**1-inch hand valve for hygienic tube lines**

**Who needs it, and why**
- Small dairies, breweries and juice plants shut off or throttle product and cleaning liquid by hand.
- They need a butterfly valve with clamp ends and a handle that stays where it is set.

**Fits into**
- Tube 25.4 x 1.65 mm, bore 22.1 mm.
- DIN 32676 clamp ferrules at both ends: 50.5 mm across, rim 2.85 mm, back taper 20 degrees, gasket circle 43.5 mm.

**Duty**
- Line pressure up to 10 bar from either side; proof pressure 15 bar.
- Milk, beer, juice, caustic and acid cleaners; hot water to 95 °C.
- Soft pieces of 6 mm must pass when open.
- Outside hosed down daily.

**Handling**
- Quarter turn; the handle shows whether the valve is open.
- Locks open, shut and at least once between.
- At most 100 N at the grip to turn it, even with a dry seal.
- Releasing the lock takes 10 to 30 N.
- Locked, it holds its position against a 75 N push on the grip in the direction of turning.

**Size and mass**
- At most 80 mm between clamp faces.
- At most 85 mm from pipe centre on the handle side and 40 mm on the other.
- Handle sweep within 190 mm of the valve's centre.
- At most 1.25 kg.

**Hygiene and service**
- Wetted metal Ra 0.8 micrometres or finer.
- A worn seal is changed at the bench with ordinary hand tools.

**Business**
- 5,000 a year.
- Middle of the market: cost matters, but not ahead of hygiene.
- Processes and suppliers are open.

The designer's answer:

## What the brief loads

Pressure on the shut disc and torque from its rubber seal size most of the valve. I allow 13 N m for a dry or stuck seal and expect about 7 N m in use; both are to be tested.

- **Handle length:** 13 N m at 100 N needs at least 130 mm. I take 150 mm to the centre of the knob, which gives 13,000 / 150 = 87 N.
- **Push on the locked handle:** 75 N x 150 mm = 11.3 N m, so the 13 N m case covers it.
- **Disc at 10 bar:** a 22.8 mm disc has 408 mm² of face, so 408 N goes into its bearings.

## Getting 6 mm pieces past the disc

| Question | Option | At the brief's limits | Result |
|---|---|---|---|
| Disc | Separate disc on a 12 mm through-stem | (21.7 - 12) / 2 = 4.9 mm each side | Too narrow |
| Disc | Disc and stem in one, lens-shaped web | (21.7 - 5.5) / 2 = 8.1 mm each side | Chosen |
| Body | One piece | A disc with fixed stems cannot enter sideways | Fails |
| Body | Two halves, split in the stem's plane | Disc and seat are laid in; the seat can be changed | Chosen |
| Lock | Sprung ball detent | Holding 75 N adds 75 N to the 87 N of turning | Over 100 N |
| Lock | Squeeze lever and notched plate | Holds, but adds a lever and an open plate to wash | Loses |
| Lock | Sprung rod with its tip in a hole | Holds by shape; released by a light pull | Chosen |

The web is 5.5 mm thick in the middle and 2.5 mm at the rim. Clamping brings the rubber slightly inward, so the windows end near 8 mm.

## A seat that seals three ways

The seat is one EPDM ring, which suits hot water and the cleaners.

- **Bore:** the disc's rim is part of a 22.8 mm sphere and the seat's crown is 21.7 mm across, so the disc presses in 0.55 mm a side as moulded. I estimate 0.8 mm once clamped.
- **Stem:** 11 mm holes grip 11.9 mm journals, and the disc's shoulders press on pads around them.
- **Body joint:** the ring is 18 mm wide in two 8.5 mm pockets, so closing the halves metal to metal squeezes it by 1 mm.

Rubber keeps its volume, so it needs somewhere to go. The seat's mouth starts 0.45 mm a side behind the bore, and its lips are 1.2 mm high in 2 mm grooves. Each lip hooks over the groove's inner wall without play, which keeps the ring from being dragged into the bore.

## Two equal halves

Both halves are the same piece, 35 mm long and 69 mm across. The 10 mm flange leaves 3 mm of steel behind the 14 mm bush recesses.

Four M5 screws sit on a 59.5 mm circle, 45 degrees off the stem. At 15 bar the seat's area of 881 mm² gives 1,320 N, or 330 N a screw: 23 MPa on 14.2 mm², besides preload. M8 heads beside the ferrule would push the flange out to about 78 mm and add some 165 g, less about 20 g for the larger holes; with the heavier screws and nuts that breaks the mass limit.

The screw ends stand 20 mm from the joint face. That leaves 12 mm to the ferrule's back edge for the pipe clamp.

PTFE bushes keep the journals off the body. The lower one carries about 240 N of the disc's load. The journal's rounded end leaves 4.25 mm of bearing length: 240 / (4.25 x 11.9) = 4.7 MPa. PTFE creeps at 95 °C, so its sag under that load is still to be worked out; a filled grade would lessen it. The upper one sits close under the handle. A headed PTFE plug closes the channel below the stem.

## Locking without a loose part outside

The hub sits on the stem's square and turns with it, inside a housing whose two legs straddle the flanges. The pull rod crosses the hub. At rest its 6.9 mm tip stands in one of three 7 mm holes in the housing, at open, half open and shut. The rod lies along the pipe when the valve is open.

- **Stroke:** 4 mm brings the edge of the tip's end 0.5 mm inside the housing's bore; a step in the hub then stops the collar.
- **Spring:** 1 mm wire, 11.4 mm mean diameter and 3 active coils give about 1.97 N/mm. From 19 mm free it is pressed to 11 mm, then 7 mm: 16 N rising to 24 N.
- **Tip:** 13,000 / 12.6 = 1,030 N, or 28 MPa of shear.
- **Square:** 9.45 mm across flats gives 13,000 / (0.208 x 9.45³) = 74 MPa of shear, equal to 128 MPa in tension against a yield of 205 MPa.
- **Legs:** 0.1 mm of play over a 14 mm land lets the housing turn 0.4 degrees each way.

A set screw's dog stands 2.2 mm deep in the square, so the handle stays on even with the screw two turns (1.6 mm) loose. The rod lies over the floor of the housing's cut-out and keeps the housing down.

## Making 5,000 a year

| Piece | Material | Process | What it asks of the shape |
|---|---|---|---|
| Body half | Stainless 304 | Forged, turned, milled, polished | Neck is an undercut for the dies, so it is turned |
| Seat | EPDM | Compression moulded | Side pins form the stem holes |
| Disc with stem | Stainless 304 | Investment cast, turned, milled, polished | Stock on fits and rim; run-outs for the square |
| Bush, plug | PTFE | Turned | Plain steps, broken edges |
| Housing | Stainless 304, cold-drawn tube | Turned, milled, drilled | Slot and cut-out open to the ends |
| Hub | Stainless 303 | Turned, milled, broached | Chip room at the end of the blind socket |
| Pull rod | Stainless 304 wire | Collar headed, ends turned | Shank stays at wire size |
| Spring | Stainless 304 spring wire, hard drawn | Coiled | Closed ends |
| Knob insert | Brass C360 | Turned, tapped, knurled | Blind thread |
| Knob | Phenolic | Moulded round the insert | Draft away from the equator |

A half turned from solid bar would start at about 1.04 kg and lose nearly two thirds of it, which settles the forging. The hub is 303 because it is not wetted and galls less against 304.

Bought: four ISO 4762 M5 x 30 screws, four ISO 4032 nuts and one ISO 4028 M5 x 8 set screw.

## From seat to handle

1. Grease the seat, pass the long stem through one hole and stretch the ring over the short pivot.
2. Slide on the bushes. Lay this set and the plug in one half, add the other half, and tighten screws and nuts with thread locker.
3. Put the spring and rod into the hub and screw on the knob.
4. Pull the rod, enter the hub into the housing and let the tip snap in.
5. Push the handle onto the square and drive the set screw home.
6. Leak test every valve.

## Check against the brief

| Target | Verdict |
|---|---|
| Tube and ferrule sizes | Sizes met; gasket groove missed: it is half round, 1.6 mm deep, where the standard's has sloping flanks, and must be redrawn |
| Tight at 10 bar both ways | To be tested on every valve |
| 15 bar proof | Not shown: pressure alone gives 23 MPa a screw, but the screws' grade and preload are yet to be set; whole body to be tested |
| Liquids, 95 °C, wash-down | To be tested |
| 6 mm pieces | Met, about 8 mm |
| Quarter turn, position shown, locks | Met, 90 degrees and three locks |
| 100 N to turn | 87 N at the assumed torque; to be tested |
| 10 to 30 N release | Spring met, 16 to 24 N; friction to be tested |
| 75 N on the locked grip | Tip met at 28 MPa of shear, and rod at 75 x 139 / 98 = 106 MPa, on wire that yields at 400 MPa; hub's guides to be tested, and housing legs once their roots are strengthened |
| 80 mm face to face | Met, 70 mm |
| 85 and 40 mm from pipe centre | Met, 73.7 and 34.5 mm |
| 190 mm sweep | Met with the knob pulled, 169.5 mm from the stem's axis and √(154² + 58²) + 15.5 = 180 mm from the valve's centre |
| 1.25 kg | Met, 1.10 kg |
| Ra 0.8 | To be tested after polishing |
| Seat change with hand tools | To be tested; the stretch over the pivot is a firm pull |
| Middle-market cost | Not costed |

Weak spots still open:

- **Leaning on the knob along the stem:** the square, with its rounded corners, has a section modulus of about 132 mm³ and yields near 205 x 132 / 150 = 180 N. It must become thicker or of a stronger alloy.
- **Jammed disc:** the square yields at about 21 N m, or 140 N at the knob, which the same change must raise.
- **Leg roots:** I estimate near 400 MPa in their corners at 13 N m, so the tube must be bought as cold drawn, never annealed. Even then that is its whole yield: the roots need more than their 0.8 mm radius, or the legs a thicker wall.
- **Seat pads:** the disc presses about 1 mm into the rubber beside the journals, deeper than elsewhere. If cycling tears it there, the pads must be set back.
- **Handle:** stainless runs on stainless with grease only, so galling is possible. Turning it with the grease washed out must show whether the hub needs a plastic sleeve.

design.py (build123d, millimetres) builds the pieces and their assembly, and ends with product, the parts list, where each made piece names the folder of its shop programs. Its other words: bodies: what moves as one, the first standing still; joins: how the copies of a body hold; joints: a tree, each at 0 in the pose drawn; after: joints that move first; holds_by: the pair that keeps a setting, or hand, or load; stops: copies that meet at the end of a range; springs: their two ends; order: each copy with the way it comes from, and how far; show: about six seconds of the product at work; stands: false if it is held, hung or bolted down; mounted: what a wall, door or bench holds; yearly: how many are made in a year; spec: the ratings, loads, sizes and flows of such a product; turn: leaves its place by turning; aside: pushed off its place meanwhile.

FILE: design.py
"""Sanitary butterfly valve, 1 inch, with clamp ends and a three-position pull handle."""
from math import radians, tan

from build123d import *


# Broken edges, lead-ins and running play
EDGE, LEAD_IN, PLAY = 0.3, 0.5, 0.1

# Clamp end to DIN 32676 series C, for tube 25.4 x 1.65
BORE = 22.1
FERRULE_D = 50.5
FERRULE_RIM, FERRULE_TAPER = 2.85, 20
GASKET_CIRCLE = 43.5
GASKET_R = 1.6  # half round, where the standard's groove has sloping flanks

# Body half; heights from the joint face
HALF_LENGTH = 35  # half of face to face
BODY_D = 69
FLANGE = 10
BOSS_D = 48
BOSS_TOP = 13.5
BOSS_ROUND = 1.5
BOSS_ROOT = 0.8
NECK_D = 34
NECK_ROUND = 2.5
POCKET_DEPTH = 8.5
LIP_D = 26.5  # inner wall of the groove, which the seat's lip hooks over without play
LIP_GROOVE_DEPTH = 2
CHANNEL_D, CHANNEL_MOUTH, CHANNEL_ROUND = 14, 12.7, 1.6

# Body screws ISO 4762 and nuts ISO 4032
SCREWS = 4
SCREW_CIRCLE = 59.5
SCREW_HOLE = 5.3  # ISO 273 fine, to line the halves up
SCREW_D = 5
SCREW_LENGTH = 30
HEAD_D, HEAD_HEIGHT, HEAD_KEY, HEAD_SOCKET = 8.5, 5, 4, 2.75
NUT_FLATS, NUT_HEIGHT = 8, 4.7

# Seat, as moulded: the halves, the disc and the stem all press into it
SEAT_D = 33.5
SEAT_WIDTH = 18  # its flat sides seal on the whole of the pockets' floors
SEAT_MOUTH = 23  # set back, so that the squeeze brings it flush with the bore
CROWN_D, CROWN_WIDTH = 21.7, 5  # the band that the shut disc wipes into
LIP_HEIGHT = 1.2  # leaves room in its groove for the rubber that is displaced
PAD_GAP = 17.5  # between the flat pads round the stem holes
STEM_HOLE = 11

# Disc with stem; heights from the pipe's axis
DISC_D = 22.8
DISC_RIM, RIM_ROUND, WEB_ROUND = 2.5, 0.8, 0.8
DISC_MIDDLE = 5.5  # the web is a lens, to carry pressure and the pivot's friction
SHOULDER_D = 14
CONE_FOOT, CONE_TOP = 4.5, 6.7
STEM_D = 12
JOURNAL_D = STEM_D - PLAY
STEM_ROUND = 1.6
PIVOT_END, PIVOT_ROUND = 22.5, 1.5  # short and round-nosed, for the seat to stretch over
SQUARE = 9.5
DRIVE = SQUARE - PLAY / 2
SQUARE_FOOT, STEM_TOP = 35, 46
RUN_OUT = 6.4  # radius at the flats' roots, and a ramp for the seat's hole
DRIVE_LEAD = 1  # on the square and in its socket
DOG_HOLE, DOG_DEPTH = 3.7, 2.2  # takes the set screw's dog, which keeps the handle on

# PTFE bushes and plug, shut in the channel's recesses; heights from the pipe's axis
BUSH_D = CHANNEL_D - PLAY
BUSH_LENGTH = PIVOT_END - SEAT_D / 2
TOP_BUSH = 25  # close under the handle, whose side load it takes
PLUG_LENGTH, PLUG_HEAD = 11, 3
RECESSES = [(-PIVOT_END - PLUG_HEAD, -LIP_D / 2), (TOP_BUSH + EDGE, TOP_BUSH + BUSH_LENGTH - EDGE)]

# Housing; heights from the pipe's axis. Its legs and stops need tube as cold drawn, with a yield of 400 MPa
HOUSING_D, HOUSING_BORE = 30, 23
LEG_END, HOUSING_TOP = 29.5, 65
LEG_GAP = 2 * FLANGE + PLAY
LEG_LAND, LEG_FLARE = 14, 0.06  # eased beyond the land, so that under torque a leg lies flat on the flange
LEG_CHAMFER, LEG_ROOT = 0.8, 0.8
SADDLE = 34.4  # floor of the slot, whose round roots sit on the body's rim
CUT_FLOOR = 52.8
ROD_HEIGHT = 58
SWING = 90
LOCKS, LOCK_HOLE = 3, 7  # open, half open and shut
KEY_HOLE = 6  # gives way to the set screw

# Hub; heights from the pipe's axis, depths along the rod from the stem's axis
HUB_D = HOUSING_BORE - PLAY
HUB_TOP = 66.5
HUB_ROUND = 1
SOCKET_DEPTH = 11.5
PILOT_D, PILOT_DEPTH = 9.8, 13.5
UNDERCUT_D, UNDERCUT_WIDTH = 14, 2.5  # at the pilot's end, where the broach's chips break off
DRILL_POINT = 140
ROD_HOLE, ROD_SINK = 10.1, 12
COLLAR_BORE = 14
SPRING_BORE, SPRING_FLOOR = 13, 5.5  # with room for the coil, which grows as it is pressed
SET_HEIGHT = 42  # high on the square, where little of the torque is left
SET_D, SET_PITCH, SET_LENGTH, SET_KEY = 5, 0.8, 8, 2.5  # set screw ISO 4028
DOG_D, DOG_LENGTH = 3.5, 2.5

# Pull rod and spring; lengths from the stem's axis toward the knob
ROD_D = 10  # wire as cold drawn, with a yield of 400 MPa
STOP_FACE = ROD_D / 2 + PLAY
REACH = 150
STROKE = 4
TIP_END = EDGE - HOUSING_D / 2
TIP_LEAD = 1  # finds the lock hole wherever the housing floats
COLLAR_FACE = -5.5
THREAD_D, THREAD_PITCH, THREAD_LENGTH = 8, 1.25, 12
RELIEF_D, RELIEF_WIDTH = 6.3, 2.5
SPRING_D, SPRING_WIRE, SPRING_COILS, SPRING_FREE = 12.4, 1, 3, 19  # short, to leave the rod long guides
SPRING_FITTED = SPRING_FLOOR - COLLAR_FACE

# Knob and insert; lengths from the ball's centre
KNOB_D = 31
BAND_D, BAND_WIDTH = 30.4, 5  # on the rod's side of the equator
BAND_DRAFT = 0.1  # a side, over its width
RIBS, RIB_D = 64, 1
KNOB_FLAT = 13
INSERT_D, INSERT_LENGTH, INSERT_MOUTH = 12, 21, 14
INSERT_WAIST, WAIST_WIDTH = 10.5, 3
TAP_DEPTH, TAP_DRILL, TAP_DRILL_DEPTH = 15, 6.8, 17.5
ROD_SHOULDER = REACH - INSERT_MOUTH

DROOP = 18.2

UP = (Align.CENTER, Align.CENTER, Align.MIN)
DOWN = (Align.CENTER, Align.CENTER, Align.MAX)
SCREW_PLACES = PolarLocations(SCREW_CIRCLE / 2, SCREWS, 180 / SCREWS).locations
LEG_FACE = [(LEG_LAND, LEG_GAP / 2 + LEG_FLARE), (LEG_LAND / 2, LEG_GAP / 2),
            (-LEG_LAND / 2, LEG_GAP / 2), (-LEG_LAND, LEG_GAP / 2 + LEG_FLARE)]
LOCK_WAYS = [Vector(0, 1).rotate(Axis.Z, -SWING * k / (LOCKS - 1)) for k in range(LOCKS)]
SET_PLANE = Plane((0, 0, SET_HEIGHT), z_dir=LOCK_WAYS[0])


def corners(sketch, *points):
    """The sketch's corners nearest to the points."""
    return [sketch.vertices().sort_by_distance(point)[0] for point in points]


def drill_cone(d):
    """Height of the cone that a drill leaves."""
    return d / 2 / tan(radians(DRILL_POINT / 2))


def make_body_half():
    """Pipe along Z from the joint face, stem channel along Y."""
    slope = tan(radians(FERRULE_TAPER))
    ferrule_back = HALF_LENGTH - FERRULE_RIM
    mouth = (SEAT_D / 2, 0)
    rim = [(BODY_D / 2, 0), (BODY_D / 2, FLANGE)]
    boss = [(BOSS_D / 2, FLANGE), (BOSS_D / 2, BOSS_TOP)]
    neck = [(NECK_D / 2, BOSS_TOP + slope * (BOSS_D - NECK_D) / 2),
            (NECK_D / 2, ferrule_back - slope * (FERRULE_D - NECK_D) / 2)]
    ferrule = [(FERRULE_D / 2, ferrule_back), (FERRULE_D / 2, HALF_LENGTH)]
    bore = [(BORE / 2, HALF_LENGTH), (BORE / 2, POCKET_DEPTH)]
    with BuildPart() as half:
        with BuildSketch(Plane.XZ) as section:
            Polygon(mouth, *rim, *boss, *neck, *ferrule, *bore, (SEAT_D / 2, POCKET_DEPTH), align=None)
            chamfer(corners(section, mouth), LEAD_IN)
            chamfer(corners(section, *rim), EDGE)
            fillet(corners(section, boss[0]), BOSS_ROOT)
            fillet(corners(section, boss[1]), BOSS_ROUND)
            fillet(corners(section, *neck), NECK_ROUND)
            fillet(corners(section, *ferrule, *bore), EDGE)
            with Locations((LIP_D / 2, POCKET_DEPTH)):
                Rectangle((SEAT_D - LIP_D) / 2, LIP_GROOVE_DEPTH, align=Align.MIN, mode=Mode.SUBTRACT)
            chamfer(corners(section, (LIP_D / 2, POCKET_DEPTH)), EDGE)
            with Locations((GASKET_CIRCLE / 2, HALF_LENGTH)):
                Circle(GASKET_R, mode=Mode.SUBTRACT)
        revolve(axis=Axis.Z)
        # Half-round stem channel, recessed for the bushes and the plug's head
        with BuildSketch(Plane.XZ):
            Circle(CHANNEL_MOUTH / 2)
        extrude(amount=BODY_D, both=True, mode=Mode.SUBTRACT)
        with BuildSketch() as recesses:
            for low, high in RECESSES:
                with Locations((0, low - CHANNEL_ROUND)):
                    Rectangle(CHANNEL_D / 2, high - low + 2 * CHANNEL_ROUND, align=Align.MIN)
            fillet(recesses.vertices().group_by(Axis.X)[-1], CHANNEL_ROUND)
        revolve(axis=Axis.Y, mode=Mode.SUBTRACT)
        with Locations(*SCREW_PLACES):
            Hole(SCREW_HOLE / 2)
    return half.part


def make_seat():
    """Pipe along Z, stem holes along Y."""
    side = SEAT_WIDTH / 2
    lip = [(SEAT_D / 2, side + LIP_HEIGHT), (LIP_D / 2, side + LIP_HEIGHT), (LIP_D / 2, side)]
    with BuildPart() as seat:
        with BuildSketch(Plane.XZ) as section:
            Polygon((CROWN_D / 2, 0), (SEAT_D / 2, 0), *lip, (SEAT_MOUTH / 2, side), (CROWN_D / 2, CROWN_WIDTH / 2), align=None)
            fillet(corners(section, *lip), LEAD_IN)
            mirror(about=Plane.XZ)
        revolve(axis=Axis.Z)
        # Pads for the disc's shoulders, ramped down to the bore
        with BuildSketch(Plane.YZ):
            Polygon((PAD_GAP / 2, -SHOULDER_D / 2), (SEAT_MOUTH / 2, -side + EDGE), (LIP_D / 2, 0),
                    (SEAT_MOUTH / 2, side - EDGE), (PAD_GAP / 2, SHOULDER_D / 2), align=None)
            mirror(about=Plane.YZ)
        extrude(amount=PAD_GAP / 2, both=True)
        # Undersize holes that seal on the journals
        with BuildSketch(Plane.XZ):
            Circle(STEM_HOLE / 2)
        extrude(amount=SEAT_D, both=True, mode=Mode.SUBTRACT)
    return seat.part


def make_disc():
    """Stem along Z; open, the web lies along the pipe, Y."""
    rise = (DISC_MIDDLE - DISC_RIM) / 2
    lens_r = ((DISC_D**2 - DISC_RIM**2) / 4 + rise**2) / (2 * rise)
    with BuildPart() as disc:
        with BuildSketch(Plane.XZ) as section:
            Circle(DISC_D / 2)
            with Locations((0, -PIVOT_END)):
                Rectangle(JOURNAL_D, PIVOT_END + STEM_TOP, align=(Align.CENTER, Align.MIN))
            split(bisect_by=Plane.YZ)
            fillet(corners(section, (JOURNAL_D / 2, DISC_D / 2), (JOURNAL_D / 2, -DISC_D / 2)), STEM_ROUND)
            fillet(corners(section, (JOURNAL_D / 2, -PIVOT_END)), PIVOT_ROUND)
            chamfer(corners(section, (JOURNAL_D / 2, STEM_TOP)), DRIVE_LEAD)
        revolve(axis=Axis.Z)  # without the centre hole that stays in the pivot's end
        # Both sides of the ball are relieved, which leaves the lens and two conical shoulders
        with BuildPart(mode=Mode.SUBTRACT) as relief:
            with BuildSketch(Plane.XZ) as section:
                Polygon((DISC_RIM / 3, 0), (DISC_D / 2 + 1, 0), (DISC_D / 2 + 1, DISC_D / 2), (SHOULDER_D / 2, DISC_D / 2),
                        (SHOULDER_D / 2, CONE_TOP), (DISC_RIM / 3, CONE_FOOT), align=None)
                fillet(corners(section, (SHOULDER_D / 2, CONE_TOP)), WEB_ROUND)
                mirror(about=Plane.XZ)
            revolve(axis=Axis.Z)
            split(bisect_by=Plane.YZ.offset(DISC_RIM / 5))
            with Locations((DISC_MIDDLE / 2 - lens_r, 0)):
                Sphere(lens_r, rotation=(0, 0, 180), mode=Mode.SUBTRACT)
            web_edges = relief.faces().filter_by(GeomType.SPHERE).edges()
            fillet(web_edges.filter_by(lambda edge: edge.center().length < DISC_D / 2 + 1 / 2), WEB_ROUND)
            mirror(about=Plane.YZ)
        fillet(disc.edges(Select.NEW), RIM_ROUND)
        # Square drive: four flats, each with a lead-in and a run-out
        with BuildSketch(Plane.XZ, Plane.YZ) as flats:
            root = (DRIVE / 2, SQUARE_FOOT - RUN_OUT)
            Polygon(root, (STEM_D, SQUARE_FOOT - RUN_OUT), (STEM_D, STEM_TOP), (DRIVE / 2 - DRIVE_LEAD, STEM_TOP),
                    (DRIVE / 2, STEM_TOP - DRIVE_LEAD), align=None)
            fillet(corners(flats, root), RUN_OUT)
            mirror(about=Plane.YZ)
        extrude(amount=STEM_D, both=True, mode=Mode.SUBTRACT)
        with Locations(SET_PLANE.offset(DRIVE / 2)):
            CounterSinkHole(DOG_HOLE / 2, DOG_HOLE / 2 + EDGE, DOG_DEPTH, 90)
    return disc.part


def make_bush():
    with BuildPart() as bush:
        Cylinder(BUSH_D / 2, BUSH_LENGTH, align=UP)
        chamfer(bush.edges().filter_by(GeomType.CIRCLE), EDGE)
        Hole(STEM_D / 2)
    return bush.part


def make_plug():
    with BuildPart() as plug:
        Cylinder(BUSH_D / 2, PLUG_HEAD, align=UP)
        Cylinder((CHANNEL_MOUTH - PLAY) / 2, PLUG_LENGTH, align=UP)
        chamfer(plug.edges().sort_by(Axis.Z)[-1], EDGE)
    return plug.part


def make_housing():
    """Stem along Z from the pipe's axis; the rod swings from -Y to -X."""
    with BuildPart() as housing:
        with BuildSketch(Plane.XY.offset(LEG_END)):
            Circle(HOUSING_D / 2)
            Circle(HOUSING_BORE / 2, mode=Mode.SUBTRACT)
        extrude(amount=HOUSING_TOP - LEG_END)
        chamfer(housing.edges().group_by(Axis.Z)[0].sort_by(SortBy.RADIUS)[-1], LEG_CHAMFER)
        chamfer(housing.edges().group_by(Axis.Z)[-1], EDGE)
        # Slot that leaves a leg on each side of the body, with a round root and a lead-in
        with BuildPart(mode=Mode.SUBTRACT) as slot:
            with BuildSketch(Plane.XY.offset(LEG_END)):
                Polygon(*LEG_FACE, *[(-x, -y) for x, y in LEG_FACE], align=None)
                Rectangle(2 * HOUSING_D, LEG_GAP - 4 * LEG_ROOT)
            extrude(amount=SADDLE - LEG_END)
            fillet(slot.edges().group_by(Axis.Z)[-1], LEG_ROOT)
        chamfer(housing.edges().group_by(Axis.Z)[0].filter_by(GeomType.LINE), EDGE)
        # Cut-out whose ends stop the rod at open and shut
        with Locations((STOP_FACE, STOP_FACE, CUT_FLOOR)):
            Box(HOUSING_D, HOUSING_D, HOUSING_D, align=(Align.MAX, Align.MAX, Align.MIN), mode=Mode.SUBTRACT)
        # Lock holes for the rod's tip, opposite the cut-out
        with Locations(*[Plane((0, 0, ROD_HEIGHT), z_dir=way) for way in LOCK_WAYS]):
            Cylinder(LOCK_HOLE / 2, HOUSING_D, align=UP, mode=Mode.SUBTRACT)
        with Locations(SET_PLANE):
            Cylinder(KEY_HOLE / 2, HOUSING_D, align=UP, mode=Mode.SUBTRACT)
    return housing.part


def make_hub():
    """Stem along Z from the pipe's axis; the rod leaves toward -Y."""
    across = Plane((0, 0, ROD_HEIGHT), z_dir=(0, -1, 0))
    with BuildPart() as hub:
        with BuildSketch(Plane.XZ) as section:
            foot, top, pilot = (HUB_D / 2, SQUARE_FOOT), (HUB_D / 2, HUB_TOP), SQUARE_FOOT + PILOT_DEPTH
            Polygon((PILOT_D / 2, SQUARE_FOOT), foot, top, (0, HUB_TOP), (0, pilot + drill_cone(PILOT_D)),
                    (PILOT_D / 2, pilot), align=None)
            chamfer(corners(section, foot), LEAD_IN)
            chamfer(corners(section, (PILOT_D / 2, SQUARE_FOOT)), DRIVE_LEAD)
            fillet(corners(section, top), HUB_ROUND)
            with Locations((0, pilot - UNDERCUT_WIDTH)):
                Rectangle(UNDERCUT_D / 2, UNDERCUT_WIDTH, align=Align.MIN, mode=Mode.SUBTRACT)
        revolve(axis=Axis.Z)
        # Square socket for the stem
        with Locations((0, 0, SQUARE_FOOT)):
            Box(SQUARE, SQUARE, SOCKET_DEPTH, align=UP, mode=Mode.SUBTRACT)
        # Stepped cavity: the first step ends the collar's stroke, the second seats the spring
        for d, floor in ((COLLAR_BORE, COLLAR_FACE + STROKE), (SPRING_BORE, SPRING_FLOOR)):
            with Locations(across.offset(floor)):
                Cylinder(d / 2, HUB_D, align=DOWN, mode=Mode.SUBTRACT)
        with Locations(across.offset(HUB_D / 2)):
            CounterSinkHole(ROD_HOLE / 2, ROD_SINK / 2, HUB_D, 90)
        # Thread for the set screw
        with Locations(SET_PLANE):
            Cylinder(SET_D / 2, HUB_D, align=UP, mode=Mode.SUBTRACT)
    return hub.part


def make_pull_rod():
    """Along Z from the stem's axis: lock tip, collar, shank, thread."""
    with BuildPart() as rod:
        # The collar's back is domed to bed in the housing's bore
        Sphere(HOUSING_BORE / 2)
        with Locations((0, 0, COLLAR_FACE)):
            Cylinder((COLLAR_BORE - PLAY) / 2, HOUSING_BORE, align=DOWN, mode=Mode.INTERSECT)
            chamfer(rod.edges().sort_by(Axis.Z)[-1], EDGE)
            Cylinder((LOCK_HOLE - PLAY) / 2, COLLAR_FACE - TIP_END, align=DOWN)
            Cylinder(ROD_D / 2, ROD_SHOULDER - COLLAR_FACE, align=UP)
        with Locations((0, 0, ROD_SHOULDER)):
            Cylinder(RELIEF_D / 2, RELIEF_WIDTH, align=UP)
        with Locations((0, 0, ROD_SHOULDER + RELIEF_WIDTH)):
            Cylinder(THREAD_D / 2, THREAD_LENGTH - RELIEF_WIDTH, align=UP)
        chamfer(rod.edges().sort_by(Axis.Z)[0], TIP_LEAD)
        chamfer(rod.edges().sort_by(Axis.Z)[-1], (THREAD_D - RELIEF_D) / 2)
    return rod.part


def make_spring():
    with BuildPart() as spring:
        Cylinder(SPRING_D / 2, SPRING_FITTED, align=UP)  # the envelope of the fitted coil
        Hole(SPRING_D / 2 - SPRING_WIRE)
    return spring.part


def make_knob_insert():
    """Along Z from the ball's centre; knurled on both sides of its waist."""
    with BuildPart() as insert:
        with BuildSketch(Plane.XZ.shift_origin((0, 0, -INSERT_MOUTH))) as section:
            mouth = (INSERT_D / 2, 0)
            Polygon((THREAD_D / 2, 0), mouth, (INSERT_D / 2, INSERT_LENGTH), (0, INSERT_LENGTH),
                    (0, TAP_DRILL_DEPTH + drill_cone(TAP_DRILL)), (TAP_DRILL / 2, TAP_DRILL_DEPTH),
                    (TAP_DRILL / 2, TAP_DEPTH), (THREAD_D / 2, TAP_DEPTH), align=None)
            chamfer(corners(section, mouth), EDGE)
            with Locations((INSERT_D / 2, INSERT_LENGTH / 2)):
                Rectangle(INSERT_D - INSERT_WAIST, WAIST_WIDTH, mode=Mode.SUBTRACT)
        revolve(axis=Axis.Z)
    return insert.part


def make_knob():
    """Rod along Z, entering from below."""
    with BuildPart() as knob:
        Sphere(KNOB_D / 2)
        split(bisect_by=Plane.XY.offset(-KNOB_FLAT))
        Cone(BAND_D / 2 - BAND_DRAFT, BAND_D / 2, BAND_WIDTH, align=DOWN)
        with PolarLocations(BAND_D / 2, RIBS):
            Cone(RIB_D / 2 - BAND_DRAFT, RIB_D / 2, BAND_WIDTH, align=DOWN)
        # Room of the insert
        with BuildSketch(Plane.XZ.shift_origin((0, 0, -INSERT_MOUTH))):
            Rectangle(INSERT_D / 2, INSERT_LENGTH, align=Align.MIN)
            with Locations((INSERT_D / 2, INSERT_LENGTH / 2)):
                Rectangle(INSERT_D - INSERT_WAIST, WAIST_WIDTH, mode=Mode.SUBTRACT)
        revolve(axis=Axis.Z, mode=Mode.SUBTRACT)
    return knob.part


def make_body_screw():
    with BuildPart() as screw:
        Cylinder(HEAD_D / 2, HEAD_HEIGHT, align=UP)
        Cylinder(SCREW_D / 2, SCREW_LENGTH, align=DOWN)
        ends = screw.edges().sort_by(Axis.Z)
        chamfer([ends[0], ends[-1]], LEAD_IN)
        with BuildSketch(Plane.XY.offset(HEAD_HEIGHT)):
            RegularPolygon(HEAD_KEY / 2, 6, major_radius=False)
        extrude(amount=-HEAD_SOCKET, mode=Mode.SUBTRACT)
    return screw.part


def make_body_nut():
    with BuildPart() as nut:
        Cylinder(NUT_FLATS / 2 + 2 * LEAD_IN, NUT_HEIGHT, align=UP)
        chamfer(nut.edges().filter_by(GeomType.CIRCLE), 2 * LEAD_IN + PLAY)
        with BuildSketch():
            RegularPolygon(NUT_FLATS / 2, 6, major_radius=False)
        extrude(amount=NUT_HEIGHT, mode=Mode.INTERSECT)
        Hole(SCREW_D / 2)
    return nut.part


def make_set_screw():
    with BuildPart() as screw:
        Cylinder(SET_D / 2, SET_LENGTH - DOG_LENGTH, align=DOWN)
        chamfer(screw.edges().filter_by(GeomType.CIRCLE), LEAD_IN)
        Cylinder(DOG_D / 2, SET_LENGTH, align=DOWN)
        with BuildSketch():
            RegularPolygon(SET_KEY / 2, 6, major_radius=False)
        extrude(amount=-SET_KEY, mode=Mode.SUBTRACT)
    return screw.part


VALVE = Pos(0, 0, BODY_D / 2) * Rot(0, 90 + DROOP, 0)
FRONT = VALVE * Rot(90, 0, 0)
BACK = FRONT * Rot(0, 180, 0)
UNDER = VALVE * Rot(180, 0, 0)
ROD = VALVE * Pos(0, 0, ROD_HEIGHT) * Rot(90, 0, 0)
STEM = Plane(VALVE).z_dir

if __name__ == "__main__":
    half, bush, screw, nut = make_body_half(), make_bush(), make_body_screw(), make_body_nut()
    assembly = Compound(children=[
        BACK * half,  # Body half-1
        FRONT * half,  # Body half-2
        FRONT * make_seat(),  # Seat-1
        VALVE * make_disc(),  # Disc-1
        VALVE * Pos(0, 0, TOP_BUSH) * bush,  # Bush-1
        UNDER * Pos(0, 0, SEAT_D / 2) * bush,  # Bush-2
        UNDER * Pos(0, 0, PIVOT_END + PLAY) * make_plug(),  # Plug-1
        *[FRONT * Pos(0, 0, FLANGE) * place * screw for place in SCREW_PLACES],  # Body screw
        *[BACK * Pos(0, 0, FLANGE) * place * nut for place in SCREW_PLACES],  # Body nut
        VALVE * make_housing(),  # Housing-1
        VALVE * make_hub(),  # Hub-1
        VALVE * Pos(0, DRIVE / 2 - DOG_DEPTH + SET_LENGTH, SET_HEIGHT) * Rot(-90, 0, 0) * make_set_screw(),  # Set screw-1
        ROD * make_pull_rod(),  # Pull rod-1
        ROD * Pos(0, 0, COLLAR_FACE) * make_spring(),  # Spring-1
        ROD * Pos(0, 0, REACH) * make_knob_insert(),  # Knob insert-1
        ROD * Pos(0, 0, REACH) * make_knob(),  # Knob-1
    ])

STEEL_304 = {"material": "stainless steel 304", "finish": "stainless steel"}
PULLED = ["Pull rod-1", "Knob insert-1", "Knob-1"]
TO_FRONT, TO_BACK = [0, -1, 0], [0, 1, 0]
RATED_BAR, RATED_TORQUE = 10, 13

product = {
    "name": "Sanitary butterfly valve, 1 inch, with pull handle",
    "yearly": 5000,
    "pieces": {
        "Body half": {"folder": "body_half", **STEEL_304},
        "Seat": {"folder": "seat", "material": "rubber EPDM", "finish": "black rubber"},
        "Disc": {"folder": "disc", **STEEL_304},  # CF8, the casting grade of 304
        "Bush": {"folder": "bush", "material": "PTFE", "finish": "white plastic"},
        "Plug": {"folder": "plug", "material": "PTFE", "finish": "white plastic"},
        "Housing": {"folder": "housing", **STEEL_304},
        "Hub": {"folder": "hub", "material": "stainless steel 303", "finish": "stainless steel"},  # not wetted; galls less on 304
        "Pull rod": {"folder": "pull_rod", **STEEL_304, "threads": [
            {"male": True, "d": THREAD_D, "pitch": THREAD_PITCH,
             "from": [0, 0, ROD_SHOULDER + RELIEF_WIDTH], "to": [0, 0, ROD_SHOULDER + THREAD_LENGTH]}]},
        "Spring": {"folder": "spring", **STEEL_304},
        "Knob insert": {"folder": "knob_insert", "material": "brass C360", "finish": "brass", "threads": [
            {"male": False, "d": THREAD_D, "pitch": THREAD_PITCH,
             "from": [0, 0, -INSERT_MOUTH], "to": [0, 0, TAP_DEPTH - INSERT_MOUTH]}]},
        "Knob": {"folder": "knob", "material": "bakelite", "finish": "black plastic"},
        "Body screw": {"bought": f"ISO4762 M{SCREW_D}x{SCREW_LENGTH}", **STEEL_304},
        "Body nut": {"bought": f"ISO4032 M{SCREW_D}", **STEEL_304},
        "Set screw": {"bought": f"ISO4028 M{SET_D}x{SET_LENGTH}", **STEEL_304, "threads": [
            {"male": True, "d": SET_D, "pitch": SET_PITCH, "from": [0, 0, 0], "to": [0, 0, DOG_LENGTH - SET_LENGTH]}]},
    },
    "bodies": {"body": ["Body half-1"], "disc": ["Disc-1", "Hub-1", "Set screw-1", "Spring-1"], "rod": PULLED},
    "joins": [["Knob-1", "Knob insert-1", "overmould"], ["Seat-1", "Body half-1", "clamp"], ["Seat-1", "Body half-2", "clamp"]],
    "joints": [
        {"name": "swing", "type": "hinge", "on": "body", "moves": "disc", "at": VALVE.position, "axis": -STEM,
         "range": [0, SWING], "after": {"pull.slide": STROKE}, "holds_by": ["Pull rod-1", "Housing-1"]},
        {"name": "pull", "type": "turn-slide", "on": "disc", "moves": "rod", "at": ROD.position, "axis": TO_FRONT,
         "range": [0, STROKE]},  # the round rod can also spin, which does no work
    ],
    "stops": [
        {"joint": "swing", "at": 0, "between": ["Pull rod-1", "Housing-1"]},
        {"joint": "swing", "at": SWING, "between": ["Pull rod-1", "Housing-1"]},
        {"joint": "pull.slide", "at": 0, "between": ["Pull rod-1", "Housing-1"]},
        {"joint": "pull.slide", "at": STROKE, "between": ["Pull rod-1", "Hub-1"]},
    ],
    "springs": [{"copy": "Spring-1", "from": ["rod", (ROD * Pos(0, 0, COLLAR_FACE)).position],
                 "to": ["disc", (ROD * Pos(0, 0, SPRING_FLOOR)).position]}],
    "order": [
        {"put": ["Body half-1"]},
        {"group": "trim", "steps": [
            {"put": ["Disc-1"]},
            # The greased ring goes down the long stem by one hole, tilted, and is stretched as it swings over the pivot
            {"put": ["Seat-1"], "from": STEM, "travel": 55,
             "turn": {"at": (VALVE * Pos(0, 0, DISC_D / 2)).position, "axis": Plane(VALVE).x_dir, "angle": 60}},
            {"put": ["Bush-1"], "from": STEM, "travel": 30},
            {"put": ["Bush-2"], "from": -STEM, "travel": 15},
        ]},
        {"put": ["@trim"], "from": TO_FRONT, "travel": 30},
        {"put": ["Plug-1"], "from": TO_FRONT, "travel": 30},
        {"put": ["Body half-2"], "from": TO_FRONT, "travel": 30},
        {"put": [f"Body screw-{k + 1}" for k in range(SCREWS)], "from": TO_FRONT, "travel": 55},
        {"put": [f"Body nut-{k + 1}" for k in range(SCREWS)], "from": TO_BACK, "travel": 30},  # with thread locker
        # The knob is moulded round its insert and comes to the bench as one piece
        {"group": "knob", "steps": [{"put": ["Knob insert-1"]}, {"put": ["Knob-1"], "from": TO_FRONT, "travel": 25}]},
        {"group": "handle", "steps": [
            {"put": ["Hub-1"]},  # with food-safe grease in its cavity and on its outside
            {"put": ["Spring-1"], "from": TO_BACK, "travel": 25},
            {"put": ["Pull rod-1"], "from": TO_BACK, "travel": REACH + 20},
            {"put": ["@knob"], "from": TO_FRONT, "travel": 20},  # screwed on to the shoulder with thread locker
            {"put": ["Housing-1"], "from": -STEM, "travel": 40, "aside": {copy: [0, -STROKE, 0] for copy in PULLED}},
        ]},
        {"put": ["@handle"], "from": STEM, "travel": 30},
        {"put": ["Set screw-1"], "from": TO_BACK, "travel": 35},  # until its dog bottoms in the stem, with thread locker
    ],
    "show": [step for angle, seconds in ((SWING, 1.6), (SWING / 2, 0.9), (0, 0.9)) for step in (
        {"move": {"pull.slide": STROKE}, "seconds": 0.5},
        {"move": {"swing": angle}, "seconds": seconds},
        {"move": {"pull.slide": 0}, "seconds": 0.4})],
    "stands": False,
    "mounted": ["Body half-1", "Body half-2"],  # by the pipe line's clamps on both ferrules
    "spec": {
        "grams": 1100,
        "work": [{"drive": "pull.slide", "by": "hand", "out": "pull.slide", "travel": STROKE},
                 {"drive": "swing", "by": "arm", "out": "swing", "travel": SWING, "newtons": 1000 * RATED_TORQUE}],
        "loads": [{"joint": "swing", "newton_metres": RATED_TORQUE},
                  {"in": "Body half-1", "bar": RATED_BAR}, {"in": "Body half-2", "bar": RATED_BAR}],
        "flows": [{"of": "water", "bar": RATED_BAR, "open": {"swing": 0}, "shut": {"swing": SWING},
                   "in": [0, 1 - HALF_LENGTH, BODY_D / 2], "out": [0, HALF_LENGTH - 1, BODY_D / 2],
                   "bore": (CROWN_D - DISC_MIDDLE) / 2}],  # clear on each side of the open disc
    },
}
